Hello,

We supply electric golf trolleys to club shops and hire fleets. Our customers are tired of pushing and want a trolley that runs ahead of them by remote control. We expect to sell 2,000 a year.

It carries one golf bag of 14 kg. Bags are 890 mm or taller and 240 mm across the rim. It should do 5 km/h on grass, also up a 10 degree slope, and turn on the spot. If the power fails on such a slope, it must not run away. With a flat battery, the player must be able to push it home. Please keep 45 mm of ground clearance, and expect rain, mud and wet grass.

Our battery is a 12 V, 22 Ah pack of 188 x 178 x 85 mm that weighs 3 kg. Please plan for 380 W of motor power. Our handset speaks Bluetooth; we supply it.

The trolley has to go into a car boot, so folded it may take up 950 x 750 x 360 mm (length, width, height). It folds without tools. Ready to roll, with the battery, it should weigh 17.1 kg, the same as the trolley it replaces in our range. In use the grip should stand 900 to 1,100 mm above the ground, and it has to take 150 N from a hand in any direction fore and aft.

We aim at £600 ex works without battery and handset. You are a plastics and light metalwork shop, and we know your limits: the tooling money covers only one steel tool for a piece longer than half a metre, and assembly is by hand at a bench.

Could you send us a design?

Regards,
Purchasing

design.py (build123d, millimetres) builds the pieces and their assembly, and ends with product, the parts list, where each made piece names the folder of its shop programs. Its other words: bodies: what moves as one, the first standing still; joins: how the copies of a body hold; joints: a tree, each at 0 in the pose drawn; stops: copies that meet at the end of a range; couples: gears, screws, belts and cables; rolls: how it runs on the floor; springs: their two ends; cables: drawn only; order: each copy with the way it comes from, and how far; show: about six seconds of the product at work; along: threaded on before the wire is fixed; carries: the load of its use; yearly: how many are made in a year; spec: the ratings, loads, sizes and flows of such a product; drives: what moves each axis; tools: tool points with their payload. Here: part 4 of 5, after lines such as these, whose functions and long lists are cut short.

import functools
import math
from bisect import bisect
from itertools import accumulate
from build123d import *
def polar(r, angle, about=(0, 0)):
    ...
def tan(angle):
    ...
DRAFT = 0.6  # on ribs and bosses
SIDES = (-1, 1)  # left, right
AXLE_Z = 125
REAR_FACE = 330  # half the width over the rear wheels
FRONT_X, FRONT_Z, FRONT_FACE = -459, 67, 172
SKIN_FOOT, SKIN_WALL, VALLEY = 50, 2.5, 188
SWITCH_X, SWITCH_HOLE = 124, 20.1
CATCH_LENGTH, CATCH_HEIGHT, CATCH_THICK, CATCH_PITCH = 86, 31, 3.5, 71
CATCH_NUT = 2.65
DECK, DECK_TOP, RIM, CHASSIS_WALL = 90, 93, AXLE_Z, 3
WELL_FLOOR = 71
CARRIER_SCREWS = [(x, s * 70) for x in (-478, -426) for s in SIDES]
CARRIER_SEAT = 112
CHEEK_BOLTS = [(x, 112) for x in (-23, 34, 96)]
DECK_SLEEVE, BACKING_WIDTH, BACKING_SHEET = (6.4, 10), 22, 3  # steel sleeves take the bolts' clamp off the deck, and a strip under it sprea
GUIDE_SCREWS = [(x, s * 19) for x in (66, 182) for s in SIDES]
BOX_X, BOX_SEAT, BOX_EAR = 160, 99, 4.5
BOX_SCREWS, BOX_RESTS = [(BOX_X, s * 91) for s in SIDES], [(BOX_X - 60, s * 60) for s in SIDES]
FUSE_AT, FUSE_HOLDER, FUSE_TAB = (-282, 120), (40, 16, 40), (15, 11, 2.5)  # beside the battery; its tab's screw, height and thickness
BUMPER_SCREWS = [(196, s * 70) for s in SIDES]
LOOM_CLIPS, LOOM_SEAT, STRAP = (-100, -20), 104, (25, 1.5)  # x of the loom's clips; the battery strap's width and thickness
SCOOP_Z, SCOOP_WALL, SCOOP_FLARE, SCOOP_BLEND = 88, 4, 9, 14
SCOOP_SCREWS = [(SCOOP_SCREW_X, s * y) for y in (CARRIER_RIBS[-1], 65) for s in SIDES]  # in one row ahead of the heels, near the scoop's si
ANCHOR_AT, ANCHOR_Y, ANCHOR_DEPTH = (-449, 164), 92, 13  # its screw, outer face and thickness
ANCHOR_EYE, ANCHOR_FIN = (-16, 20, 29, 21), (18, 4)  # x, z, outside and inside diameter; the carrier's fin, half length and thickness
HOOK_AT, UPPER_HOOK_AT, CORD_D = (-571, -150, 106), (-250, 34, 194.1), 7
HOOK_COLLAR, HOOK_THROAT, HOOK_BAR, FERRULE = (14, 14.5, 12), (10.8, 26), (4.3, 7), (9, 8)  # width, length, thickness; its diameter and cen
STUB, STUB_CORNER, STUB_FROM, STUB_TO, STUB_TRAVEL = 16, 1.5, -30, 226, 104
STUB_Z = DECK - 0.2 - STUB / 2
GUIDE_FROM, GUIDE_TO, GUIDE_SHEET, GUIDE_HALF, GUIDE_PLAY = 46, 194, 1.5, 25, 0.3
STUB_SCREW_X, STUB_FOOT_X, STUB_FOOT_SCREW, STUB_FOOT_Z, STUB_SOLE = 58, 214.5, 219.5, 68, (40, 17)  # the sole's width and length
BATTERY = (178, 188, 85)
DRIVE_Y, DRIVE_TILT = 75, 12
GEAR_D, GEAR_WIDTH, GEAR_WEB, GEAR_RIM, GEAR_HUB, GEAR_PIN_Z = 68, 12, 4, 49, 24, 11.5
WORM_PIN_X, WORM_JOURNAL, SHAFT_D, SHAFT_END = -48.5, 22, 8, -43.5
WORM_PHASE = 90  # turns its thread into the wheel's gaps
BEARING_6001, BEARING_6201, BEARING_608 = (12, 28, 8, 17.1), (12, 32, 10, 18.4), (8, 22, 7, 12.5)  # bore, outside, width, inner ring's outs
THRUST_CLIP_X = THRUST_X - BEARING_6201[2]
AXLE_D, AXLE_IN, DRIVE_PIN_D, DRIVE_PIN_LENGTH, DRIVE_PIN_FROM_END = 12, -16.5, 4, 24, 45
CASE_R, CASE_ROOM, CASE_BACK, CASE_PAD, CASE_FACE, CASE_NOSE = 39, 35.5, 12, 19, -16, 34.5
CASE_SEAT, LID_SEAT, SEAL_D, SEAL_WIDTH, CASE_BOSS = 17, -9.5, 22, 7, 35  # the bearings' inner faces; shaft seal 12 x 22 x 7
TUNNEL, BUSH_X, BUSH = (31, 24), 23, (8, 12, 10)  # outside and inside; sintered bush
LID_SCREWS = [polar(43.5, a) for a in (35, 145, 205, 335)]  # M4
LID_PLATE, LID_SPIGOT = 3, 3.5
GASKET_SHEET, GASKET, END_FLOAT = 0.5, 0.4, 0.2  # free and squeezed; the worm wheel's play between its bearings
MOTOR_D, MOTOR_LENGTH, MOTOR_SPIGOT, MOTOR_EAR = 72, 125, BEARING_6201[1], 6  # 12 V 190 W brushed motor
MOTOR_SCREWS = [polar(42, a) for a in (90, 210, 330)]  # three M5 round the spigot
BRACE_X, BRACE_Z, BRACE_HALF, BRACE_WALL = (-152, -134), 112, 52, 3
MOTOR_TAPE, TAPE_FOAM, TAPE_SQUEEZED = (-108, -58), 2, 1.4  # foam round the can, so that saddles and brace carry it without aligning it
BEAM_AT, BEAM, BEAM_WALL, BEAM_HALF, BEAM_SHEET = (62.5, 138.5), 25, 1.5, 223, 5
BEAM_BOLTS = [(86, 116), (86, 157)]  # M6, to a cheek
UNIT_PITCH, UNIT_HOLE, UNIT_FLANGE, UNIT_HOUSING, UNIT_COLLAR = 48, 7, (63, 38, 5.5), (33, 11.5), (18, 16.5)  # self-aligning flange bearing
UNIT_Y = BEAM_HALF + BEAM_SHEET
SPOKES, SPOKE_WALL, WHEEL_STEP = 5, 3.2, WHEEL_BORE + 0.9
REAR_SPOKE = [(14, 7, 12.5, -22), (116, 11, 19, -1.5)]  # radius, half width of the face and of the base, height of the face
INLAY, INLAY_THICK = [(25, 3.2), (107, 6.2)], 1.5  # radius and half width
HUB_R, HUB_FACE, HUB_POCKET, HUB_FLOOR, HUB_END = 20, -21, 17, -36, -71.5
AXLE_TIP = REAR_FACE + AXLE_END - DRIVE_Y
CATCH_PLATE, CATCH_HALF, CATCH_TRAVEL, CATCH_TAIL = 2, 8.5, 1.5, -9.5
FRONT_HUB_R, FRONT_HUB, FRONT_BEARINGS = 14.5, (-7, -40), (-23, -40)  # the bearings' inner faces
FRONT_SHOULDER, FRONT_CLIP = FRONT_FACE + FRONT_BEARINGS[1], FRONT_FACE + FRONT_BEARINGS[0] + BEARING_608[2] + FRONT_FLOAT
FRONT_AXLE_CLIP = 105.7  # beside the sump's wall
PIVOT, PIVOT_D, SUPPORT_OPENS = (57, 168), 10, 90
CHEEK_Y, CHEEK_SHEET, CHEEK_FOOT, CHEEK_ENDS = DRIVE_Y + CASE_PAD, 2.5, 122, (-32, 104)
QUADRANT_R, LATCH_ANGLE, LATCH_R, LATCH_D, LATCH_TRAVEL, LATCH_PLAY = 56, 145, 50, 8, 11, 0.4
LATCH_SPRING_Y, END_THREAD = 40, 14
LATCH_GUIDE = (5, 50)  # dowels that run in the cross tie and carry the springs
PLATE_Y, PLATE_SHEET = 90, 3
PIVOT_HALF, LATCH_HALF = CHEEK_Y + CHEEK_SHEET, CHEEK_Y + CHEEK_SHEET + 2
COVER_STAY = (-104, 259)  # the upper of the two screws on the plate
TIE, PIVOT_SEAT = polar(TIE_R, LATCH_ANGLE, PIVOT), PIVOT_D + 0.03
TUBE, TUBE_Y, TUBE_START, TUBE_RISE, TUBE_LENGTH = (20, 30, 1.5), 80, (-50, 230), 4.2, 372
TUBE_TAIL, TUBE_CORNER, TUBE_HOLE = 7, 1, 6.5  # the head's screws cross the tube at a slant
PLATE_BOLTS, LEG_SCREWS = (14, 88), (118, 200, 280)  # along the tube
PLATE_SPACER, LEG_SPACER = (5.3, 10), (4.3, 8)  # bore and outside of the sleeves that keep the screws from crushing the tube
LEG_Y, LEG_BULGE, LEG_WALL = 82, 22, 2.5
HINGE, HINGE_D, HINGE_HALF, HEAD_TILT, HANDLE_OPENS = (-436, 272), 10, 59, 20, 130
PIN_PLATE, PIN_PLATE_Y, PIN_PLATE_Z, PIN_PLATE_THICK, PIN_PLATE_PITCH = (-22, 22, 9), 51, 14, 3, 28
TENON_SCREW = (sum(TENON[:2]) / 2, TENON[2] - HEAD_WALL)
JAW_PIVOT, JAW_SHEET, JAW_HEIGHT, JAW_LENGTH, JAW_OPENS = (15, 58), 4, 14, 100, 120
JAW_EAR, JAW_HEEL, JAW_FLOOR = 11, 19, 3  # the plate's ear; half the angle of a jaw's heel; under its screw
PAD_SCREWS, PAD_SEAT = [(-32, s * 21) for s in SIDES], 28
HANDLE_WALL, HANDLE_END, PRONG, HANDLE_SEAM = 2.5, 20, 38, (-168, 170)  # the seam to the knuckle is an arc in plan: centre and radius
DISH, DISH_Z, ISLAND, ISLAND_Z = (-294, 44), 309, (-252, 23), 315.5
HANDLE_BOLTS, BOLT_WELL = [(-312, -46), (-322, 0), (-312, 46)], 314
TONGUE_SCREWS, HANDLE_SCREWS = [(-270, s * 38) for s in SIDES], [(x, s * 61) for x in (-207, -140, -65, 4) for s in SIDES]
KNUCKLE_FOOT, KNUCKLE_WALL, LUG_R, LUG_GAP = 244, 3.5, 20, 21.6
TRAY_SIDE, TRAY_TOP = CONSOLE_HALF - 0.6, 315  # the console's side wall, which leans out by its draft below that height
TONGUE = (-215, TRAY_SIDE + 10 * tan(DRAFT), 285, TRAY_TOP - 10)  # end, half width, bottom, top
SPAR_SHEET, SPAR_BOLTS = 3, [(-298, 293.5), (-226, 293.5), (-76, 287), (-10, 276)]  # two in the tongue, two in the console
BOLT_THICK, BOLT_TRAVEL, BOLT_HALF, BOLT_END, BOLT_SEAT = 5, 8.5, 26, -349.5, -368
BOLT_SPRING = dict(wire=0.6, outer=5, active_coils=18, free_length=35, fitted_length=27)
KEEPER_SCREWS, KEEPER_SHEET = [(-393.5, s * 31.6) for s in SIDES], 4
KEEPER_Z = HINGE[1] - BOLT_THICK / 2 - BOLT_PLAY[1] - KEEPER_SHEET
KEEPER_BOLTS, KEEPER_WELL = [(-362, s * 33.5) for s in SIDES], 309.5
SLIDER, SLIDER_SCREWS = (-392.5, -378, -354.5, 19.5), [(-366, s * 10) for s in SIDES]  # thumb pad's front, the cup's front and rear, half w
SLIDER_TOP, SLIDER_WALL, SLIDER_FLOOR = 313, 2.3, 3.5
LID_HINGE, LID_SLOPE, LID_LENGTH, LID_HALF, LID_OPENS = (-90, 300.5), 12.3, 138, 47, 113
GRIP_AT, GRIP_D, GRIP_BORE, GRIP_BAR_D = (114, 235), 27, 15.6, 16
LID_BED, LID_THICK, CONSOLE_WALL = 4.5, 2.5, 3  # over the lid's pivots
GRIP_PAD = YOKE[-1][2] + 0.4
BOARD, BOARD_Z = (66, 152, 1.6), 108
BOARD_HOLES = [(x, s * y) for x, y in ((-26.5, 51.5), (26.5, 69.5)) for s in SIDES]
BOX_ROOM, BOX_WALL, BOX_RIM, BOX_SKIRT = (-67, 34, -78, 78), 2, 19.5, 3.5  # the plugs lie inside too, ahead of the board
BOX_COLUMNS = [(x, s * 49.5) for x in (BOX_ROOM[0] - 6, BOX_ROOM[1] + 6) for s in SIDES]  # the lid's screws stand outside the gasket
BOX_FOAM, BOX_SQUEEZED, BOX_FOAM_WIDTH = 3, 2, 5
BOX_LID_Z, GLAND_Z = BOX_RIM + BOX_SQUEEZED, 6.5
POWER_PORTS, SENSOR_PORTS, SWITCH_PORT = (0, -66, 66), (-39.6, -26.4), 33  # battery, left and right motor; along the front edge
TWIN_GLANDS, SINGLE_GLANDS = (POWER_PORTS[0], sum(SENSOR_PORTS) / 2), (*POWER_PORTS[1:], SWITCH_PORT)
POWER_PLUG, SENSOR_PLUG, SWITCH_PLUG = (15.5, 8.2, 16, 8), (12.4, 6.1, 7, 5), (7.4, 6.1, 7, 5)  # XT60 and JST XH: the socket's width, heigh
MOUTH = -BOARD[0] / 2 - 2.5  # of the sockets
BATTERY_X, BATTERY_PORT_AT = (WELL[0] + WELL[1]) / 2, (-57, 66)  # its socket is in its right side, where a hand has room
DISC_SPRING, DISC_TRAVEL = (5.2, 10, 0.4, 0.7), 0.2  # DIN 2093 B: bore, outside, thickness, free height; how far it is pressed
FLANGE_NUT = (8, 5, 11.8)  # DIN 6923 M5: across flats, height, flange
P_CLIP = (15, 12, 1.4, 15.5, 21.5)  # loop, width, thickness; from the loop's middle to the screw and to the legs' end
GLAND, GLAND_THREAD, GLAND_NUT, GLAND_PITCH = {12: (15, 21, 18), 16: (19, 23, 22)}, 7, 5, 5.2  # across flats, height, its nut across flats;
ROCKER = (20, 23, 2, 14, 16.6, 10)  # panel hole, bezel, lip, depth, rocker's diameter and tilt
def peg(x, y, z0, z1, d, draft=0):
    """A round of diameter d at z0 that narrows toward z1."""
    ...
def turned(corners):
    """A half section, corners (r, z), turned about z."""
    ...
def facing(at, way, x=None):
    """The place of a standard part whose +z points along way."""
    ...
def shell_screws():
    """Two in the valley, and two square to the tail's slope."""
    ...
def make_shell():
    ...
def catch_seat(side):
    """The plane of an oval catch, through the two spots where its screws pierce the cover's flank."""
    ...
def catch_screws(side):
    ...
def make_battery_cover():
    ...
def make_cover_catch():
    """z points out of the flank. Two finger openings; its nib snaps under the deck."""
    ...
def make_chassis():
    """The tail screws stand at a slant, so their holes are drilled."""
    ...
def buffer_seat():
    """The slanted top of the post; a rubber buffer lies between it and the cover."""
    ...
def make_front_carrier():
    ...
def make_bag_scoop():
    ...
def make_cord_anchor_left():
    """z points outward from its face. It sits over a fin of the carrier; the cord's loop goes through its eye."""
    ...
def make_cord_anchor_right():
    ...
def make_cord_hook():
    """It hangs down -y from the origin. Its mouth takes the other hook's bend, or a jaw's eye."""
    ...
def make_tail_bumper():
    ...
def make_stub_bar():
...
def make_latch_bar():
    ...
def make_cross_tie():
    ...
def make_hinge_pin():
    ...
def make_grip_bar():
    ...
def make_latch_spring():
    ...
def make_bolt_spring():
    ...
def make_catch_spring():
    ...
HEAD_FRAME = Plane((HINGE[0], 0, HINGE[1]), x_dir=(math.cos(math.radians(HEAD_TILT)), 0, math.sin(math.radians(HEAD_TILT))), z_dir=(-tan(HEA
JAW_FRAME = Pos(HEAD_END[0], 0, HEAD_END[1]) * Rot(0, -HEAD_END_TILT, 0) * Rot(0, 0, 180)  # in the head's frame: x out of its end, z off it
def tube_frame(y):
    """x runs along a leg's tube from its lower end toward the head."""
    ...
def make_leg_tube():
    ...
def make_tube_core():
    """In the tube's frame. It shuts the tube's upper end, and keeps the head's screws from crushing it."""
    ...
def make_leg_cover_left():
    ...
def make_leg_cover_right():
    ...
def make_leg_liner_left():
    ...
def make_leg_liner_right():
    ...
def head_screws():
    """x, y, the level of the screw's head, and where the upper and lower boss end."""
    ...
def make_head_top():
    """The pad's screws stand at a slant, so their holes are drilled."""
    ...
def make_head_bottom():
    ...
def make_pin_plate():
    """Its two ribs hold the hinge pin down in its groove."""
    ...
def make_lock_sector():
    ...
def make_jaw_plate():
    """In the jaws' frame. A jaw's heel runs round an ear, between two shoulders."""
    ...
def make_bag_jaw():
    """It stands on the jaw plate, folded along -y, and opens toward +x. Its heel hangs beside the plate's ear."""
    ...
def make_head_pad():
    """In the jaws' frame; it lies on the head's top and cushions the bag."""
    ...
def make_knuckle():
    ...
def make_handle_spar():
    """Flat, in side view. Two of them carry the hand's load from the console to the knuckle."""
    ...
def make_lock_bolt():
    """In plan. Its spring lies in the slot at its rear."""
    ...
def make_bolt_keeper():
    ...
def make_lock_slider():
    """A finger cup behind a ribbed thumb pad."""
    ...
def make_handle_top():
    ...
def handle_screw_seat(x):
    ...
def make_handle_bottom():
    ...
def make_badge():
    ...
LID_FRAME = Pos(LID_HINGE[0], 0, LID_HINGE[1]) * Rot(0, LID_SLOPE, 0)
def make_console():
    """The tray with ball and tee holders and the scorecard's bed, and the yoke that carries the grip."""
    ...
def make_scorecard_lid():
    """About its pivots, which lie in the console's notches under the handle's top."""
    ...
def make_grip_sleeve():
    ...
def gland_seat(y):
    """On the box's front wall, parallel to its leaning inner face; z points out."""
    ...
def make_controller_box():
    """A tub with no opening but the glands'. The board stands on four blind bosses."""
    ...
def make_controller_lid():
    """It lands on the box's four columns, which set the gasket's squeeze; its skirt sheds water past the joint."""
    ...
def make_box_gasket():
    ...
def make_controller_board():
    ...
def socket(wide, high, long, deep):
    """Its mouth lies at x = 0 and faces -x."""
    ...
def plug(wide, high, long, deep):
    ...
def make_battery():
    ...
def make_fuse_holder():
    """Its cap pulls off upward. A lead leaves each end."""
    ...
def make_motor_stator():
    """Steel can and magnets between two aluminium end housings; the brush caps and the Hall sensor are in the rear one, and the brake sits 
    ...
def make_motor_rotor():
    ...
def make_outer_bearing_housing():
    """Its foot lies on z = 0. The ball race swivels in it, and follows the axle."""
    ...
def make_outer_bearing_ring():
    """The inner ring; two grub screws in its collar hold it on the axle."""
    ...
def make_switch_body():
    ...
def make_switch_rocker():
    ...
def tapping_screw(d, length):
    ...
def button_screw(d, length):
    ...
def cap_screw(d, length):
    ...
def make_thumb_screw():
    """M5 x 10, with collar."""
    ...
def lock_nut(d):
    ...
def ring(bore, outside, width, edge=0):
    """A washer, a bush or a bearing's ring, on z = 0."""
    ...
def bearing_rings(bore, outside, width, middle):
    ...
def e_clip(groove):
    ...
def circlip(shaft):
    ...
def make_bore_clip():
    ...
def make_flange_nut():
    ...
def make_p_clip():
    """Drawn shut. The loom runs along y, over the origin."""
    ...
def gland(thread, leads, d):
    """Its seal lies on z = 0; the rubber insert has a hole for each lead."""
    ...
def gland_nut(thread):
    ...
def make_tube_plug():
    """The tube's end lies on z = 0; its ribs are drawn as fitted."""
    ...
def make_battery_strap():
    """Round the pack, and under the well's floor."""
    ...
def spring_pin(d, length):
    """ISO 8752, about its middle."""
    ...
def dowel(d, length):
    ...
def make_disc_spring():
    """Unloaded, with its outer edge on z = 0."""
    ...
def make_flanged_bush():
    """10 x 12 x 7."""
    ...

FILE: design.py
def make_shaft_seal():
    """12 x 22 x 7, its air side on z = 0. It goes on last, lip first, over a sleeve that covers the axle's grooves and cross hole."""
    with BuildPart() as seal:
        add(turned([(10.65, 0), (11, 0.7), (11, 6.3), (10.65, 7), (9.6, 7), (9.6, 2), (8.1, 2), (8.5, 6.2), (7.6, 6.6), (6, 5), (7.4, 2), (7.5, 0)]))
    return seal.part


def make_rubber_foot():
    with BuildPart() as foot:
        add(peg(0, 0, 0, -3, 10, 15))
    return foot.part


# ---------------------------------------------------------------- places

UP, DOWN = (0, 0, 1), (0, 0, -1)
HOME = Location()


def outward(x, y, z):
    """On either side of the trolley: z points away from its middle, y up."""
    side = math.copysign(1, y)
    return facing((x, y, z), (0, side, 0), (-side, 0, 0))


def inward(x, y, z):
    return outward(x, y, z) * Rot(0, 180, 0)


def crosswise(x, z, y=0):
    """A side view's own x and y become x and z."""
    return Pos(x, y, z) * Rot(90, 0, 0)


def case_frame(side):
    """A drive's frame with z outward."""
    return drive_frame(side) * Rot(0, 90 + 90 * side, 0)


def anchor_frame(side):
    """On the anchor's outer face, which leans by the fin's draft."""
    return outward(ANCHOR_AT[0], side * (ANCHOR_Y + 5 * tan(DRAFT)), ANCHOR_AT[1]) * Rot(-DRAFT, 0, 0)


def spar_frame(side):
    """A side view on the leaning walls of tongue and console: y is the height, z points toward the left."""
    return Pos(0, side * TRAY_SIDE, TRAY_TOP) * Rot(90 + side * DRAFT, 0, 0) * Pos(0, -TRAY_TOP)


def on_spar(out, way):
    """For each bolt: so far out from the wall's outer face, pointing out (1) or in (-1)."""
    return [spar_frame(s) * facing((x, z, -s * out[k]), (0, 0, -s * way)) for s in SIDES for k, (x, z) in enumerate(SPAR_BOLTS)]


AXLES = [outward(0, s * DRIVE_Y, AXLE_Z) for s in SIDES]
REAR_WHEELS = [outward(0, s * REAR_FACE, AXLE_Z) for s in SIDES]
FRONT_WHEELS = [outward(FRONT_X, s * FRONT_FACE, FRONT_Z) for s in SIDES]
WORMS = [drive_frame(s) * along_worm(Rot(0, 0, WORM_PHASE)) for s in SIDES]
AXLE_BEARINGS = [axle * Pos(0, 0, z) for axle in AXLES for z in (LID_SEAT - END_FLOAT - BEARING_6001[2], CASE_SEAT)]
THRUST_BEARINGS = [worm * Pos(0, 0, THRUST_CLIP_X) for worm in WORMS]
OUTER_BEARINGS = [outward(0, s * UNIT_Y, AXLE_Z) for s in SIDES]
UNIT_BOLTS = [at * Pos(k * UNIT_PITCH / 2, 0) for at in OUTER_BEARINGS for k in SIDES]
FRONT_BEARING_PLACES = [wheel * Pos(0, 0, z) for wheel in FRONT_WHEELS for z in FRONT_BEARINGS]
JAWS = [HEAD_FRAME * JAW_FRAME * Rot(turn, 0, 0) * Pos(*JAW_PIVOT, JAW_SHEET / 2) for turn in (0, 180)]
LATCH_AT = polar(LATCH_R, LATCH_ANGLE, PIVOT)
LATCH_WAY = (math.cos(math.radians(LATCH_ANGLE)), 0, math.sin(math.radians(LATCH_ANGLE)))
LATCH_SPRINGS = [facing(Vector(LATCH_AT[0], s * LATCH_SPRING_Y, LATCH_AT[1]) + Vector(LATCH_WAY) * LATCH_D / 2, LATCH_WAY) for s in SIDES]
CATCH_SPRINGS = [wheel * facing((0, CATCH_TAIL, HUB_FLOOR + 2.4), (0, -1, 0)) for wheel in REAR_WHEELS]
BOLT_SPRING_AT = facing((BOLT_SEAT, 0, HINGE[1]), (1, 0, 0))
HOOKS = [*[facing((HOOK_AT[0], -s * HOOK_AT[1], HOOK_AT[2]), (-s, 0, 0), (0, -s, 0)) for s in SIDES], facing(UPPER_HOOK_AT, UP, (0, 1, 0))]
BOX = Pos(BOX_X, 0, BOARD_Z)
STUB_FOOT_AT = facing((STUB_FOOT_X, 0, STUB_Z), (1, 0, 0), (0, 1, 0))
BATTERY_PORT = Pos(BATTERY_X + BATTERY_PORT_AT[0], BATTERY[1] / 2, WELL_FLOOR + BATTERY_PORT_AT[1]) * Rot(0, 0, -90)
FUSE = Pos(*FUSE_AT, DECK_TOP)


def ports(ys, size):
    return [BOX * Pos(MOUTH, y, BOARD[2] + size[1] / 2) for y in ys]


if __name__ == "__main__":
    inner_6001, outer_6001 = bearing_rings(*BEARING_6001)
    inner_608, outer_608 = bearing_rings(*BEARING_608)
    inner_6201, outer_6201 = bearing_rings(*BEARING_6201)
    tapping_42x16, tapping_48x16, button_5x12 = tapping_screw(4.2, 16), tapping_screw(4.8, 16), button_screw(5, 12)
    nut_5, nut_6, washer_5, washer_6 = lock_nut(5), lock_nut(6), ring(5.3, 10, 1), ring(6.4, 12, 1.6)

    def copies(piece, places):
        return [place * piece for place in places]

    assembly = Compound(children=[
        HOME * make_chassis(),  # Chassis
        HOME * make_shell(),  # Shell
        *copies(tapping_42x16, shell_screws()),  # Shell screw
        HOME * make_battery_cover(),  # Battery cover
        *copies(make_cover_catch(), [catch_seat(s).location for s in SIDES]),  # Cover catch
        *copies(button_screw(4, 12), [at * Pos(0, 0, CATCH_THICK) for s in SIDES for at in catch_screws(s)]),  # Catch screw
        *copies(lock_nut(4), [at * facing((0, 0, -CATCH_NUT), DOWN) for s in SIDES for at in catch_screws(s)]),  # Catch nut
        HOME * make_front_carrier(),  # Front carrier
        *copies(tapping_screw(4.8, 19), [facing((x, y, CARRIER_SEAT - CHASSIS_WALL), DOWN) for x, y in CARRIER_SCREWS]),  # Carrier screw
        buffer_seat() * Rot(180, 0, 0) * make_rubber_foot(),  # Cover buffer
        HOME * make_bag_scoop(),  # Bag scoop
        *copies(tapping_48x16, [facing((x, y, SCOOP_Z), DOWN) for x, y in SCOOP_SCREWS]),  # Scoop screw
        anchor_frame(-1) * make_cord_anchor_left(),  # Cord anchor left
        anchor_frame(1) * make_cord_anchor_right(),  # Cord anchor right
        *copies(button_screw(5, 16), [anchor_frame(s) * Pos(0, 0, -2) for s in SIDES]),  # Anchor screw
        *copies(nut_5, [anchor_frame(s) * facing((0, 0, -5.15 - ANCHOR_FIN[1]), DOWN, (0, 1, 0)) for s in SIDES]),  # Anchor nut
        *copies(make_cord_hook(), HOOKS),  # Cord hook
        *copies(ring(CORD_D, *FERRULE), [at * facing((0, -3, 0), (0, -1, 0)) for at in HOOKS]),  # Cord ferrule
        HOME * make_tail_bumper(),  # Tail bumper
        *copies(tapping_42x16, [Pos(x, y, DECK_TOP) for x, y in BUMPER_SCREWS]),  # Bumper screw
        Pos(0, 0, DECK) * make_stub_guide(),  # Stub guide
        *copies(tapping_screw(4.8, 13), [facing((x, y, DECK - GUIDE_SHEET), DOWN) for x, y in GUIDE_SCREWS[:2]]),  # Guide screw
        *copies(tapping_screw(4.8, 9.5), [facing((x, y, DECK - GUIDE_SHEET), DOWN) for x, y in GUIDE_SCREWS[2:]]),  # Guide rear screw
        Pos(0, 0, STUB_Z) * make_stub_bar(),  # Stub bar
        facing((STUB_SCREW_X, 0, STUB_Z - STUB / 2 - GUIDE_SHEET), DOWN) * make_thumb_screw(),  # Stub clamp screw
        STUB_FOOT_AT * make_stub_foot(),  # Stub foot
        outward(STUB_FOOT_SCREW, STUB / 2 + 3.1, STUB_Z) * button_5x12,  # Stub foot screw
        crosswise(FRONT_X, FRONT_Z) * make_front_axle(),  # Front axle
        *copies(e_clip(8), [outward(FRONT_X, s * (FRONT_AXLE_CLIP + 0.15), FRONT_Z) * Rot(0, 0, 90) for s in SIDES]),  # Axle clip
        *copies(circlip(8), [outward(FRONT_X, s * (FRONT_CLIP + 0.05), FRONT_Z) for s in SIDES]),  # Wheel clip
        *copies(make_front_wheel(), FRONT_WHEELS),  # Front wheel
        *copies(make_front_tyre(), FRONT_WHEELS),  # Front tyre
        *copies(make_front_cap(), [at * Pos(0, 0, FRONT_HUB[0]) for at in FRONT_WHEELS]),  # Front cap
        *copies(inner_608, FRONT_BEARING_PLACES),  # Front bearing inner
        *copies(outer_608, FRONT_BEARING_PLACES),  # Front bearing outer
        drive_frame(-1) * make_gear_case_left(),  # Gear case left
        drive_frame(1) * make_gear_case_right(),  # Gear case right
        *copies(make_lid_gasket(), [case_frame(s) * Pos(0, 0, CASE_FACE - GASKET) for s in SIDES]),  # Lid gasket
        *copies(make_gear_lid(), [case_frame(s) * Pos(0, 0, CASE_FACE - GASKET) for s in SIDES]),  # Gear lid
        *copies(cap_screw(4, 12), [case_frame(s) * facing((x, y, CASE_FACE - GASKET - LID_PLATE), DOWN) for s in SIDES for x, y in LID_SCREWS]),  # Lid screw
        *copies(ring(*BUSH, 0.4), [drive_frame(s) * along_worm(Pos(0, 0, BUSH_X)) for s in SIDES]),  # Worm bush
        *copies(make_shaft_seal(), [case_frame(s) * facing((0, 0, CASE_NOSE), DOWN) for s in SIDES]),  # Axle seal
        *copies(inner_6001, AXLE_BEARINGS),  # Axle bearing inner
        *copies(outer_6001, AXLE_BEARINGS),  # Axle bearing outer
        *copies(make_half_axle(), AXLES),  # Half axle
        *copies(make_worm_wheel(), AXLES),  # Worm wheel
        *copies(spring_pin(DRIVE_PIN_D, GEAR_HUB), [at * facing((0, 0, GEAR_PIN_Z), (0, 1, 0)) for at in AXLES]),  # Gear pin
        *copies(dowel(DRIVE_PIN_D, DRIVE_PIN_LENGTH), [at * facing((0, -DRIVE_PIN_LENGTH / 2, AXLE_TIP - DRIVE_PIN_FROM_END), (0, 1, 0)) for at in AXLES]),  # Drive pin
        *copies(make_worm(), WORMS),  # Worm
        *copies(inner_6201, THRUST_BEARINGS),  # Thrust bearing inner
        *copies(outer_6201, THRUST_BEARINGS),  # Thrust bearing outer
        *copies(circlip(12), [at * facing((0, 0, 0), DOWN) for at in THRUST_BEARINGS]),  # Worm clip
        *copies(make_bore_clip(), [at * facing((0, 0, 0), DOWN) for at in THRUST_BEARINGS]),  # Thrust clip
        *copies(spring_pin(3, 12), [at * facing((0, 0, WORM_PIN_X), (1, 0, 0)) for at in WORMS]),  # Worm pin
        *copies(make_motor_stator(), [motor_frame(s) for s in SIDES]),  # Motor stator
        *copies(make_motor_rotor(), [motor_frame(s) * Rot(0, 0, WORM_PHASE) for s in SIDES]),  # Motor rotor
        *copies(make_motor_gasket(), [motor_frame(s) for s in SIDES]),  # Motor gasket
        *copies(ring(MOTOR_D, MOTOR_D + 2 * TAPE_FOAM, MOTOR_TAPE[1] - MOTOR_TAPE[0]), [motor_frame(s) * Pos(0, 0, MOTOR_TAPE[0]) for s in SIDES]),  # Motor tape
        *copies(cap_screw(5, 12), [motor_frame(s) * facing((x, y, -MOTOR_EAR), DOWN) for s in SIDES for x, y in MOTOR_SCREWS]),  # Motor screw
        *copies(make_motor_brace(), [Pos(0, (s - 1) * DRIVE_Y) for s in SIDES]),  # Motor brace
        *copies(tapping_42x16, [Pos(x, s * DRIVE_Y + k * BRACE_HALF, BRACE_Z + 4) for s in SIDES for x in BRACE_X for k in SIDES]),  # Brace screw
        Pos(BEAM_AT[0], 0, BEAM_AT[1]) * make_axle_beam(),  # Axle beam
        *copies(make_beam_lug(), [crosswise(0, 0, y) for y in (-PIVOT_HALF, PIVOT_HALF + BEAM_SHEET)]),  # Beam lug
        *copies(make_beam_end(), [crosswise(0, 0, y) for y in (-BEAM_HALF, UNIT_Y)]),  # Beam end
        *copies(button_screw(6, 16), [outward(x, s * (PIVOT_HALF + BEAM_SHEET), z) for s in SIDES for x, z in BEAM_BOLTS]),  # Beam bolt
        *copies(nut_6, [inward(x, s * CHEEK_Y, z) for s in SIDES for x, z in BEAM_BOLTS]),  # Beam nut
        *copies(make_outer_bearing_housing(), OUTER_BEARINGS),  # Outer bearing housing
        *copies(make_outer_bearing_ring(), OUTER_BEARINGS),  # Outer bearing ring
        *copies(button_screw(6, 25), [at * Pos(0, 0, UNIT_FLANGE[2]) for at in UNIT_BOLTS]),  # Bearing bolt
        *copies(washer_6, [at * facing((0, 0, -BEAM_SHEET), DOWN) for at in UNIT_BOLTS]),  # Bearing washer
        *copies(nut_6, [at * facing((0, 0, -BEAM_SHEET - 1.6), DOWN) for at in UNIT_BOLTS]),  # Bearing nut
        HOME * make_cheek_left(),  # Cheek left
        HOME * make_cheek_right(),  # Cheek right
        *copies(button_5x12, [outward(x, s * (CHEEK_Y + CHEEK_SHEET), z) for s in SIDES for x, z in mounts_on_cheek()]),  # Case screw
        *copies(make_backing_strip(), [Pos(0, s * CHEEK_BOLTS[0][1], DECK - BACKING_SHEET) for s in SIDES]),  # Backing strip
        *copies(ring(*DECK_SLEEVE, DECK_TOP - DECK), [Pos(x, s * y, DECK) for s in SIDES for x, y in CHEEK_BOLTS]),  # Deck sleeve
        *copies(button_screw(6, 20), [facing((x, s * y, DECK - BACKING_SHEET), DOWN) for s in SIDES for x, y in CHEEK_BOLTS]),  # Cheek bolt
        *copies(nut_6, [Pos(x, s * y, DECK_TOP + CHEEK_SHEET) for s in SIDES for x, y in CHEEK_BOLTS]),  # Cheek nut
        *copies(make_rear_wheel(), REAR_WHEELS),  # Rear wheel
        *copies(make_drive_bush(), REAR_WHEELS),  # Drive bush
        *copies(make_rear_tyre(), REAR_WHEELS),  # Rear tyre
        *copies(make_spoke_inlay(), [at * Rot(0, 0, 360 * k / SPOKES) * spoke_face(REAR_SPOKE).location * Pos(0, 0, 0.3 - INLAY_THICK) for at in REAR_WHEELS for k in range(SPOKES)]),  # Spoke inlay
        *copies(make_wheel_catch(), REAR_WHEELS),  # Wheel catch
        *copies(make_catch_spring(), CATCH_SPRINGS),  # Catch spring
        *copies(make_hub_cap(), REAR_WHEELS),  # Hub cap
        BOX * make_controller_box(),  # Controller box
        BOX * make_controller_board(),  # Controller board
        BOX * Pos(0, 0, BOX_LID_Z - BOX_FOAM) * make_box_gasket(),  # Box gasket
        BOX * make_controller_lid(),  # Controller lid
        *copies(tapping_screw(2.9, 9.5), [BOX * Pos(x, y, BOX_LID_Z + BOX_WALL) for x, y in BOX_COLUMNS]),  # Box lid screw
        *copies(gland(16, 2, 4.2), [BOX * gland_seat(y) for y in TWIN_GLANDS]),  # Twin gland
        *copies(gland_nut(16), [BOX * gland_seat(y) * Pos(0, 0, -BOX_WALL - GLAND_NUT) for y in TWIN_GLANDS]),  # Twin gland nut
        *copies(gland(12, 1, 7), [BOX * gland_seat(y) for y in SINGLE_GLANDS]),  # Single gland
        *copies(gland_nut(12), [BOX * gland_seat(y) * Pos(0, 0, -BOX_WALL - GLAND_NUT) for y in SINGLE_GLANDS]),  # Single gland nut
        *copies(tapping_screw(2.9, 6.5), [BOX * Pos(x, y, BOARD[2]) for x, y in BOARD_HOLES]),  # Board screw
        *copies(tapping_screw(4.2, 13), [Pos(x, y, BOX_SEAT + BOX_EAR) for x, y in BOX_SCREWS]),  # Box screw
        *copies(socket(*POWER_PLUG), ports(POWER_PORTS, POWER_PLUG)),  # Power socket
        *copies(plug(*POWER_PLUG), ports(POWER_PORTS, POWER_PLUG) + [BATTERY_PORT]),  # Power plug
        *copies(socket(*SENSOR_PLUG), ports(SENSOR_PORTS, SENSOR_PLUG)),  # Sensor socket
        *copies(plug(*SENSOR_PLUG), ports(SENSOR_PORTS, SENSOR_PLUG)),  # Sensor plug
        ports([SWITCH_PORT], SWITCH_PLUG)[0] * socket(*SWITCH_PLUG),  # Switch socket
        ports([SWITCH_PORT], SWITCH_PLUG)[0] * plug(*SWITCH_PLUG),  # Switch plug
        Pos(SWITCH_X, 0, VALLEY) * make_switch_body(),  # Switch body
        Pos(SWITCH_X, 0, VALLEY) * make_switch_rocker(),  # Switch rocker
        Pos(BATTERY_X, 0, WELL_FLOOR) * make_battery(),  # Battery
        Pos(BATTERY_X, 0, WELL_FLOOR) * make_battery_strap(),  # Battery strap
        FUSE * make_fuse_holder(),  # Fuse holder
        FUSE * Pos(0, FUSE_TAB[0], sum(FUSE_TAB[1:])) * tapping_screw(4.2, 9.5),  # Fuse screw
        *copies(make_p_clip(), [Pos(x, 0, LOOM_SEAT) * Rot(0, 0, 90) for x in LOOM_CLIPS]),  # Loom clip
        *copies(washer_5, [Pos(x, P_CLIP[3], LOOM_SEAT + 2 * P_CLIP[2]) for x in LOOM_CLIPS]),  # Loom washer
        *copies(tapping_48x16, [Pos(x, P_CLIP[3], LOOM_SEAT + 2 * P_CLIP[2] + 1) for x in LOOM_CLIPS]),  # Loom screw
        crosswise(*PIVOT) * make_pivot_rod(),  # Pivot rod
        *copies(washer_6, [outward(PIVOT[0], s * PIVOT_HALF, PIVOT[1]) for s in SIDES]),  # Pivot washer
        *copies(button_screw(6, 12), [outward(PIVOT[0], s * (PIVOT_HALF + 1.6), PIVOT[1]) for s in SIDES]),  # Pivot screw
        *copies(make_foot_plate(), [crosswise(0, 0, y) for y in (-PLATE_Y, PLATE_Y + PLATE_SHEET)]),  # Foot plate
        *copies(make_flanged_bush(), [outward(PIVOT[0], s * (PLATE_Y + PLATE_SHEET), PIVOT[1]) for s in SIDES]),  # Pivot bush
        crosswise(*TIE) * Rot(0, 0, LATCH_ANGLE) * make_cross_tie(),  # Cross tie
        *copies(cap_screw(6, 12), [outward(TIE[0], s * (PLATE_Y + PLATE_SHEET), TIE[1]) for s in SIDES]),  # Tie screw
        crosswise(*LATCH_AT) * Rot(0, 0, LATCH_ANGLE) * make_latch_bar(),  # Latch bar
        *copies(dowel(*LATCH_GUIDE), [at * Pos(0, 0, -LATCH_D) for at in LATCH_SPRINGS]),  # Latch guide
        *copies(make_latch_spring(), LATCH_SPRINGS),  # Latch spring
        *copies(make_leg_tube(), [tube_frame(s * TUBE_Y) for s in SIDES]),  # Leg tube
        *copies(make_tube_core(), [tube_frame(s * TUBE_Y) for s in SIDES]),  # Tube core
        *copies(make_tube_plug(), [tube_frame(s * TUBE_Y) * facing((-TUBE_TAIL, 0, 0), (-1, 0, 0), UP) for s in SIDES]),  # Tube plug
        *copies(ring(*PLATE_SPACER, TUBE[0], 0.2), [outward(x, s * (TUBE_Y - TUBE[0] / 2), z) for s in SIDES for x, z in map(on_tube, PLATE_BOLTS)]),  # Plate spacer
        *copies(ring(*LEG_SPACER, TUBE[0], 0.2), [outward(x, s * (TUBE_Y - TUBE[0] / 2), z) for s in SIDES for x, z in map(on_tube, LEG_SCREWS)]),  # Leg spacer
        *copies(button_screw(5, 30), [outward(x, s * (PLATE_Y + PLATE_SHEET), z) for s in SIDES for x, z in map(on_tube, PLATE_BOLTS)]),  # Plate bolt
        *copies(make_flange_nut(), [inward(x, s * (TUBE_Y - TUBE[0] / 2), z) for s in SIDES for x, z in map(on_tube, PLATE_BOLTS)]),  # Plate nut
        crosswise(0, 0, -LEG_Y) * make_leg_cover_left(),  # Leg cover left
        crosswise(0, 0, LEG_Y) * make_leg_cover_right(),  # Leg cover right
        crosswise(0, 0, -LEG_Y) * make_leg_liner_left(),  # Leg liner left
        crosswise(0, 0, LEG_Y) * make_leg_liner_right(),  # Leg liner right
        *copies(tapping_screw(4.2, 32), [inward(x, s * (TUBE_Y - TUBE[0] / 2 - LEG_WALL), z) for s in SIDES for x, z in map(on_tube, LEG_SCREWS)]),  # Leg screw
        *copies(tapping_42x16, [outward(COVER_STAY[0], s * (PLATE_Y + PLATE_SHEET), COVER_STAY[1]) for s in SIDES]),  # Stay screw
        HEAD_FRAME * make_head_top(),  # Head top
        HEAD_FRAME * make_head_bottom(),  # Head bottom
        *copies(tapping_screw(4.8, 50), [HEAD_FRAME * facing((x, y, seat), DOWN) for x, y, seat, *_ in head_screws() if x > 0]),  # Tube screw
        *copies(tapping_screw(4.8, 25), [HEAD_FRAME * facing((x, y, seat), DOWN) for x, y, seat, *_ in head_screws() if x < 0]),  # Head screw
        HEAD_FRAME * JAW_FRAME * make_head_pad(),  # Head pad
        *copies(tapping_screw(2.9, 16), [HEAD_FRAME * JAW_FRAME * Pos(x, y, PAD_SEAT) for x, y in PAD_SCREWS]),  # Pad screw
        HEAD_FRAME * JAW_FRAME * make_jaw_plate(),  # Jaw plate
        *copies(make_bag_jaw(), JAWS),  # Bag jaw
        *copies(washer_5, [at * Pos(0, 0, JAW_FLOOR) for at in JAWS]),  # Jaw washer
        *copies(make_disc_spring(), [at * Pos(0, 0, JAW_FLOOR + 1 - DISC_TRAVEL) for at in JAWS]),  # Jaw spring
        *copies(button_screw(5, 16), [at * Pos(0, 0, JAW_FLOOR + 1 - DISC_TRAVEL + DISC_SPRING[3]) for at in JAWS]),  # Jaw screw
        *copies(nut_5, [at * facing((0, 0, -JAW_SHEET), DOWN) for at in JAWS]),  # Jaw nut
        crosswise(*HINGE) * make_lock_sector(),  # Lock sector
        HEAD_FRAME * facing((TENON_SCREW[0], 0, TENON_SCREW[1]), DOWN) * button_5x12,  # Tenon screw
        crosswise(*HINGE) * make_hinge_pin(),  # Hinge pin
        *copies(make_pin_plate(), [HEAD_FRAME * Pos(0, s * PIN_PLATE_Y, PIN_PLATE_Z) for s in SIDES]),  # Pin plate
        *copies(tapping_screw(3.5, 13), [HEAD_FRAME * Pos(k * PIN_PLATE_PITCH / 2, s * PIN_PLATE_Y, PIN_PLATE_Z + PIN_PLATE_THICK - 1.2) for s in SIDES for k in SIDES]),  # Pin plate screw
        HOME * make_knuckle(),  # Knuckle
        Pos(0, 0, HINGE[1] - BOLT_THICK / 2) * make_lock_bolt(),  # Lock bolt
        BOLT_SPRING_AT * make_bolt_spring(),  # Bolt spring
        Pos(0, 0, KEEPER_Z) * make_bolt_keeper(),  # Bolt keeper
        *copies(tapping_screw(4.8, 25), [facing((x, y, KEEPER_Z), DOWN) for x, y in KEEPER_SCREWS]),  # Keeper screw
        *copies(cap_screw(4, 50), [Pos(x, y, KEEPER_WELL) for x, y in KEEPER_BOLTS]),  # Keeper bolt
        *copies(lock_nut(4), [facing((x, y, KEEPER_Z), DOWN) for x, y in KEEPER_BOLTS]),  # Keeper nut
        HOME * make_lock_slider(),  # Lock slider
        *copies(button_screw(4, 8), [Pos(x, y, HINGE[1] + BOLT_THICK / 2 + SLIDER_FLOOR) for x, y in SLIDER_SCREWS]),  # Slider screw
        *copies(make_handle_spar(), [spar_frame(-1), spar_frame(1) * Pos(0, 0, -SPAR_SHEET)]),  # Handle spar
        *copies(button_screw(5, 16), on_spar([SPAR_SHEET] * 4, 1)),  # Spar bolt
        *copies(nut_5, on_spar([-KNUCKLE_WALL - 0.1] * 2 + [-CONSOLE_WALL] * 2, -1)),  # Spar nut
        HOME * make_handle_top(),  # Handle top
        HOME * make_handle_bottom(),  # Handle bottom
        *copies(tapping_screw(4.8, 25), [Pos(x, y, BOLT_WELL) for x, y in HANDLE_BOLTS]),  # Knuckle screw

        *copies(tapping_48x16, [facing((x, y, TONGUE[2] - HANDLE_WALL), DOWN) for x, y in TONGUE_SCREWS]),  # Tongue screw
        *copies(tapping_screw(4.2, 19), [facing((x, y, handle_screw_seat(x)), DOWN) for x, y in HANDLE_SCREWS]),  # Handle screw
        Pos(0, 0, ISLAND_Z) * make_badge(),  # Badge
        HOME * make_console(),  # Console
        LID_FRAME * make_scorecard_lid(),  # Scorecard lid
        crosswise(*GRIP_AT) * make_grip_bar(),  # Grip bar
        crosswise(*GRIP_AT) * make_grip_sleeve(),  # Grip sleeve
        *copies(button_screw(5, 16), [outward(GRIP_AT[0], s * GRIP_PAD, GRIP_AT[1]) for s in SIDES]),  # Grip screw
    ])

def named(piece, *numbers):
    return [f"{piece}-{n}" for n in numbers]


def every(piece, count):
    return named(piece, *range(1, count + 1))


def share(piece, count, k):
    """The copies on the left (k = 0) or right (k = 1), where each side has count."""
    return named(piece, *range(k * count + 1, (k + 1) * count + 1))


def spot(frame, x=0, y=0, z=0):
    return [round(v, 3) for v in (frame * Pos(x, y, z)).position]


def aim(frame, x=0, y=0, z=1):
    return [round(v, 5) for v in ((frame * Pos(x, y, z)).position - frame.position).normalized()]


def put(copies, way=None, travel=40, **more):
    step = {"put": copies if isinstance(copies, list) else [copies], **more}
    return {**step, "from": list(way), "travel": travel} if way else step


def group(name, *steps):
    return {"group": name, "steps": list(steps)}


def made(material, finish, *names):
    return {name: {"folder": name.lower().replace(" ", "_"), "material": material, "finish": finish} for name in names}


def standard(size, *names):
    return {name: {"bought": size, "finish": "stainless steel"} for name in names}


def unit(sold_as, material, finish, **grams):
    return {name.replace("_", " "): {"bought": sold_as, "material": material, "finish": finish, "grams": mass} for name, mass in grams.items()}


SILVER, BLACK, SLATE, ANODISED = "#b9bec4 plastic", "#1d1d1f plastic", "#2c3640 plastic", "#1d1d1f anodised"
HANDS = list(enumerate(("left", "right")))

pieces = {
    **made("ASA", SILVER, "Shell", "Battery cover", "Leg cover left", "Leg cover right", "Leg liner left", "Leg liner right", "Handle top", "Handle bottom", "Spoke inlay"),
    **made("ASA", "#55585c plastic", "Badge"),
    **made("ABS", BLACK, "Cover catch", "Scorecard lid", "Lock slider", "Controller box", "Controller lid"),
    **made("PP-GF30", BLACK, "Chassis", "Bag scoop", "Tail bumper", "Motor brace"),
    **made("PC-ABS", BLACK, "Front carrier"),
    **made("PA6-GF30", BLACK, "Head top", "Head bottom", "Knuckle", "Console", "Pin plate", "Bag jaw", "Stub foot", "Cord anchor left", "Cord anchor right", "Cord hook", "Tube core"),
    **made("PC-ABS", SLATE, "Rear wheel", "Front wheel"),
    **made("acetal (POM)", SLATE, "Wheel catch", "Hub cap"),
    **made("rubber EPDM", "#2c3640 rubber", "Front cap"),
    **made("rubber EPDM", "#2a2a2c rubber", "Rear tyre", "Grip sleeve"),
    **made("HDPE", "#2a2a2c plastic", "Front tyre"),
    **made("foam", "black rubber", "Box gasket"),  # closed-cell EPDM, with an adhesive back
    **made("rubber EPDM", "#6b6f75 rubber", "Head pad"),
    **made("rubber NBR", "black rubber", "Lid gasket", "Motor gasket"),
    **made("aluminium A380", "black paint", "Gear case left", "Gear case right", "Gear lid"),
    **made("aluminium 6063-T6", ANODISED, "Leg tube", "Stub bar", "Lock sector"),
    **made("aluminium 6061-T6", "black paint", "Axle beam", "Beam lug", "Beam end"),
    **made("aluminium 6061-T6", ANODISED, "Cross tie", "Grip bar", "Jaw plate", "Foot plate", "Handle spar"),
    **made("aluminium 7075-T6", ANODISED, "Bolt keeper"),
    **made("mild steel S235", "black paint", "Cheek left", "Cheek right"),
    **made("stainless steel 304", "stainless steel", "Latch spring", "Bolt spring", "Catch spring"),
    **made("aluminium 5052-H32", ANODISED, "Stub guide", "Backing strip"),
    **made("stainless steel 303", "stainless steel", "Pivot rod"),
    **made("stainless steel 420", "stainless steel", "Half axle", "Front axle", "Hinge pin", "Latch bar"),  # bar bought quenched and tempered, yield 600 MPa
    **made("stainless steel 420", "stainless steel", "Lock bolt"),  # hardened after cutting
    **made("alloy steel 42CrMo4", "steel", "Worm"),
    **made("brass C360", "brass", "Drive bush"),
    **made("FR4", "green", "Controller board"),
    # Machine screws that have no lock nut go in with medium threadlocker, all but the thumb screw
    **standard("TAPPING 2.9x6.5", "Board screw"),
    **standard("TAPPING 2.9x9.5", "Box lid screw"),
    **standard("TAPPING 2.9x16", "Pad screw"),
    **standard("TAPPING 3.5x13", "Pin plate screw"),
    **standard("TAPPING 4.2x9.5", "Fuse screw"),
    **standard("TAPPING 4.2x13", "Box screw"),
    **standard("TAPPING 4.2x16", "Shell screw", "Bumper screw", "Brace screw", "Stay screw"),
    **standard("TAPPING 4.2x19", "Handle screw"),
    **standard("TAPPING 4.2x32", "Leg screw"),
    **standard("TAPPING 4.8x9.5", "Guide rear screw"),
    **standard("TAPPING 4.8x13", "Guide screw"),
    **standard("TAPPING 4.8x16", "Tongue screw", "Scoop screw", "Loom screw"),
    **standard("TAPPING 4.8x19", "Carrier screw"),
    **standard("TAPPING 4.8x25", "Head screw", "Knuckle screw", "Keeper screw"),
    **standard("TAPPING 4.8x50", "Tube screw"),
    **standard("ISO7380 M4x8", "Slider screw"),
    **standard("ISO7380 M4x12", "Catch screw"),
    **standard("ISO4762 M4x50", "Keeper bolt"),
    **standard("ISO7380 M5x12", "Stub foot screw", "Case screw", "Tenon screw"),
    **standard("ISO7380 M5x16", "Jaw screw", "Grip screw", "Spar bolt"),
    "Anchor screw": {"bought": "ISO7380 M5x16", "finish": "blackened steel"},
    **standard("ISO7380 M5x30", "Plate bolt"),
    **standard("ISO7380 M6x12", "Pivot screw"),
    **standard("ISO7380 M6x16", "Beam bolt"),
    **standard("ISO7380 M6x20", "Cheek bolt"),
    **standard("ISO7380 M6x25", "Bearing bolt"),
    **standard("ISO4762 M6x12", "Tie screw"),
    **standard("ISO4762 M4x12", "Lid screw"),
    **standard("ISO4762 M5x12", "Motor screw"),
    **standard("ISO10511 M4", "Catch nut", "Keeper nut"),
    **standard("ISO7040 M5", "Anchor nut", "Jaw nut", "Spar nut"),
    **standard("ISO7040 M6", "Cheek nut", "Beam nut", "Bearing nut"),
    **standard("ISO7089 M6", "Bearing washer", "Pivot washer"),
    **standard("ISO7089 M5", "Jaw washer", "Loom washer"),
    **standard("ISO2338 5x50", "Latch guide"),
    **standard("DIN6799 8", "Axle clip"),
    **standard("BEARING 6001", "Axle bearing inner", "Axle bearing outer"),
    **standard("BEARING 6201", "Thrust bearing inner", "Thrust bearing outer"),
    **standard("BEARING 608", "Front bearing inner", "Front bearing outer"),
    "Cover buffer": {"bought": "FOOT 10x3"},
    **unit("brushed DC motor 12 V 190 W 1800 rpm with Hall sensor and spring-applied brake 12 V 0.5 N m", "steel", "black paint", Motor_stator=1550, Motor_rotor=500),
    **unit("throated worm wheel, module 2, 30 teeth, for two starts, right hand, bore 12", "phosphor bronze", "bronze", Worm_wheel=262),
    **unit("self-aligning flange bearing unit KFL001, shaft 12, bolts 48 apart", "zinc", "zinc steel", Outer_bearing_housing=54, Outer_bearing_ring=16),
    **unit("closed-cell foam tape 50 x 2, self-adhesive", "foam", "black rubber", Motor_tape=3),
    **unit("sealed in-line holder with maxi blade fuse 50 A 32 V, IP67", "PVC", "black plastic", Fuse_holder=32),
    **unit("cable gland M16 x 1.5 with an insert for two leads of 3 to 4 mm, nylon, IP68", "PA6", "black plastic", Twin_gland=6.4, Twin_gland_nut=1.3),
    **unit("cable gland M12 x 1.5 with an insert for one lead of 3.5 to 7 mm, nylon, IP68", "PA6", "black plastic", Single_gland=3.9, Single_gland_nut=1),
    **unit("crimp ferrule for 7 mm shock cord, 9 x 8", "aluminium", "plain aluminium", Cord_ferrule=0.55),
    **unit("LiFePO4 battery 12 V 22 Ah with protection board and thermistor", "ABS", "black plastic", Battery=3000),
    **unit("sealed round rocker switch with panel gasket, hole 20, on-off, 10 A 12 V, IP65", "PA6", "black plastic", Switch_body=4.1, Switch_rocker=1.6),
    **unit("XT60PW board socket, 60 A", "PA6", "black plastic", Power_socket=4),
    **unit("XT60 plug, 60 A", "PA6", "black plastic", Power_plug=4),
    **unit("JST XH board socket, 4 poles", "PA6", "white plastic", Sensor_socket=0.5),
    **unit("JST XH plug, 4 poles", "PA6", "white plastic", Sensor_plug=0.4),
    **unit("JST XH board socket, 2 poles", "PA6", "white plastic", Switch_socket=0.3),
    **unit("JST XH plug, 2 poles", "PA6", "white plastic", Switch_plug=0.2),
    **unit("sintered bronze bush 8 x 12 x 10", "sintered bronze", "bronze", Worm_bush=4.15),
    **unit("flanged composite bush 10 x 12 x 7, flange 18", "steel", "steel", Pivot_bush=2.87),
    **unit("steel spacer M6 x 3, plain, outside 10, zinc plated", "steel", "zinc steel", Deck_sleeve=1.1),
    **unit("aluminium round spacer M5 x 20, plain, outside 10", "aluminium", "plain aluminium", Plate_spacer=3.05),
    **unit("aluminium round spacer M4 x 20, plain, outside 8", "aluminium", "plain aluminium", Leg_spacer=1.93),
    **unit("disc spring DIN 2093 B, 10 x 5.2 x 0.4, 209 N", "spring steel 51CrV4", "phosphated, dark grey", Jaw_spring=0.18),
    **unit("shaft circlip DIN 471 8 x 0.8, groove 7.6 x 0.9", "spring steel", "blackened steel", Wheel_clip=0.235),
    **unit("shaft circlip DIN 471 12 x 1, groove 11.5 x 1.1", "spring steel", "blackened steel", Worm_clip=0.496),
    **unit("bore circlip DIN 472 32 x 1.2, groove 33.7 x 1.3", "spring steel", "blackened steel", Thrust_clip=2.277),
    **unit("serrated flange nut M5, class 8, zinc plated, DIN 6923", "steel, class 8", "zinc steel", Plate_nut=2.1),
    **unit("nylon P-clip 15 mm, 12 wide, M5, black", "PA6", "black plastic", Loom_clip=1.57),
    **unit("tube end plug or cap, plug for tube 30 x 20 x 1-2", "polyethylene", "black plastic", Tube_plug=3.7),
    **unit("hook-and-loop strap 25 x 700", "fabric", "black fabric", Battery_strap=14),
    **unit("rotary shaft seal 12 x 22 x 7, type A, nbr", "rubber", "black rubber", Axle_seal=4.1),
    **unit("slotted spring pin ISO 8752 3 x 12", "spring steel", "steel", Worm_pin=0.4),
    **unit("slotted spring pin ISO 8752 4 x 24", "spring steel", "steel", Gear_pin=1.41),
    **unit("hardened dowel pin ISO 8734 4 m6 x 24, stainless", "stainless steel 420", "stainless steel", Drive_pin=2.3),
    **unit("knurled thumb screw M5 x 10, with collar, head 20 x 11.5", "stainless steel 303", "stainless steel", Stub_clamp_screw=15.4),
}
for name in ("Jaw spring", "Wheel clip", "Worm clip", "Thrust clip"):
    pieces[name]["flexible"] = True
for name, thread in (("Twin gland", 16), ("Single gland", 12)):
    pieces[name]["threads"] = [{"male": True, "d": thread, "pitch": 1.5, "from": [0, 0, 0], "to": [0, 0, -GLAND_THREAD]}]
    pieces[f"{name} nut"]["threads"] = [{"male": False, "d": thread, "pitch": 1.5, "from": [0, 0, 0], "to": [0, 0, GLAND_NUT]}]
pieces["Plate nut"]["threads"] = [{"male": False, "d": 5, "pitch": 0.8, "from": [0, 0, 0], "to": [0, 0, FLANGE_NUT[1]]}]
pieces["Stub clamp screw"]["threads"] = [{"male": True, "d": 5, "pitch": 0.8, "from": [0, 0, 0], "to": [0, 0, -10]}]

bodies = {
    "frame": ["Chassis-1"],
    "support": [*every("Foot plate", 2), *every("Pivot bush", 2), "Cross tie-1", *every("Tie screw", 2), *every("Leg tube", 2), *every("Plate bolt", 4), *every("Plate nut", 4),
                *every("Plate spacer", 4), *every("Leg spacer", 6), *every("Tube core", 2), *every("Tube plug", 2),
                *[f"Leg {half} {hand}-1" for half in ("cover", "liner") for _, hand in HANDS], *every("Leg screw", 6), *every("Stay screw", 2), *every("Latch spring", 2),
                "Head top-1", "Head bottom-1", *every("Tube screw", 4), *every("Head screw", 4), "Head pad-1", *every("Pad screw", 2), "Jaw plate-1", *every("Jaw spring", 2), *every("Jaw screw", 2),
                *every("Jaw nut", 2), "Lock sector-1", "Tenon screw-1", "Hinge pin-1", *every("Pin plate", 2), *every("Pin plate screw", 4)],
    "support latch": ["Latch bar-1", *every("Latch guide", 2)],
    "handle": ["Knuckle-1", "Bolt spring-1", "Bolt keeper-1", *every("Keeper screw", 2), *every("Keeper bolt", 2), *every("Keeper nut", 2), "Handle top-1", "Handle bottom-1",
               *every("Knuckle screw", 3), *every("Tongue screw", 2), *every("Handle screw", 8), "Badge-1", "Console-1", "Grip bar-1", "Grip sleeve-1", *every("Grip screw", 2),
               *every("Handle spar", 2), *every("Spar bolt", 8), *every("Spar nut", 8)],
    "handle bolt": ["Lock bolt-1", "Lock slider-1", *every("Slider screw", 2)],
    "scorecard lid": ["Scorecard lid-1"],
    "stub": ["Stub bar-1", "Stub clamp screw-1", "Stub foot-1", "Stub foot screw-1"],
    "switch": ["Switch rocker-1"],
    "left hook": ["Cord hook-1", "Cord ferrule-1"],
    "right hook": ["Cord hook-2", "Cord ferrule-2"],
    "upper hook": ["Cord hook-3", "Cord ferrule-3"],
}
joins = [["Battery-1", "Chassis-1", "rests"], ["Cover buffer-1", "Front carrier-1", "glue"], ["Battery cover-1", "Cover buffer-1", "rests"], ["Battery cover-1", "Chassis-1", "rests"],
         *[[catch, "Chassis-1", "snap"] for catch in every("Cover catch", 2)], ["Switch body-1", "Shell-1", "snap"],
         ["Head pad-1", "Head top-1", "glue"], ["Badge-1", "Handle top-1", "glue"], ["Grip sleeve-1", "Grip bar-1", "press"], ["Power plug-4", "Battery-1", "press"]]
joins += [["Battery strap-1", "Chassis-1", "tie"]]  # it runs through two slots and is closed round the pack by its hooks and loops
joins += [["Box gasket-1", "Controller lid-1", "glue"], *[[sleeve, "Chassis-1", "press"] for sleeve in every("Deck sleeve", 6)]]
joins += [[plate, "Axle beam-1", "weld"] for plate in every("Beam lug", 2) + every("Beam end", 2)]  # TIG fillets, in a jig
# Plugs are pushed in by hand and held by their contacts
for kind, count in (("Power", 3), ("Sensor", 2), ("Switch", 1)):
    for n in range(1, count + 1):
        joins += [[f"{kind} socket-{n}", "Controller board-1", "solder"], [f"{kind} plug-{n}", f"{kind} socket-{n}", "press"]]

joints = [
    {"name": "support", "type": "hinge", "on": "frame", "moves": "support", "at": [PIVOT[0], 0, PIVOT[1]], "axis": [0, 1, 0], "range": [0, SUPPORT_OPENS],
     "after": {"support latch": LATCH_TRAVEL, "handle": HANDLE_OPENS}, "holds_by": ["Latch bar-1", "Cheek left-1"]},
    {"name": "support latch", "type": "slide", "on": "support", "moves": "support latch", "at": [LATCH_AT[0], 0, LATCH_AT[1]], "axis": list(LATCH_WAY), "range": [0, LATCH_TRAVEL]},
    {"name": "handle", "type": "hinge", "on": "support", "moves": "handle", "at": [HINGE[0], 0, HINGE[1]], "axis": [0, -1, 0], "range": [0, HANDLE_OPENS],
     "after": {"handle bolt": BOLT_TRAVEL}, "holds_by": ["Lock bolt-1", "Lock sector-1"]},
    {"name": "handle bolt", "type": "slide", "on": "handle", "moves": "handle bolt", "at": [BOLT_SEAT, 0, HINGE[1]], "axis": [1, 0, 0], "range": [0, BOLT_TRAVEL]},
    {"name": "scorecard lid", "type": "hinge", "on": "handle", "moves": "scorecard lid", "at": spot(LID_FRAME), "axis": [0, -1, 0], "range": [0, LID_OPENS], "holds_by": "hand"},
    {"name": "stub", "type": "slide", "on": "frame", "moves": "stub", "at": [STUB_SCREW_X, 0, STUB_Z], "axis": [1, 0, 0], "range": [0, STUB_TRAVEL], "holds_by": ["Stub clamp screw-1", "Stub guide-1"]},
    {"name": "switch", "type": "hinge", "on": "frame", "moves": "switch", "at": [SWITCH_X, 0, VALLEY], "axis": [-1, 0, 0], "range": [0, 2 * ROCKER[5]], "holds_by": ["Switch rocker-1", "Switch body-1"]},
    *[{"name": f"{hand} hook", "type": "ball", "on": "frame", "moves": f"{hand} hook", "at": spot(HOOKS[k]), "axis": [0, 0, 1], "slack": True} for k, hand in HANDS],
    {"name": "upper hook", "type": "ball", "on": "support", "moves": "upper hook", "at": list(UPPER_HOOK_AT), "axis": [1, 0, 0], "slack": True},
]
springs = [{"copy": "Bolt spring-1", "from": ["handle bolt", spot(BOLT_SPRING_AT)], "to": ["handle", spot(BOLT_SPRING_AT, z=BOLT_SPRING["fitted_length"])]}]
couples, drives, drive_steps, deck_steps, wheel_steps, leg_steps, cover_steps = [], [], [], [], [], [], []
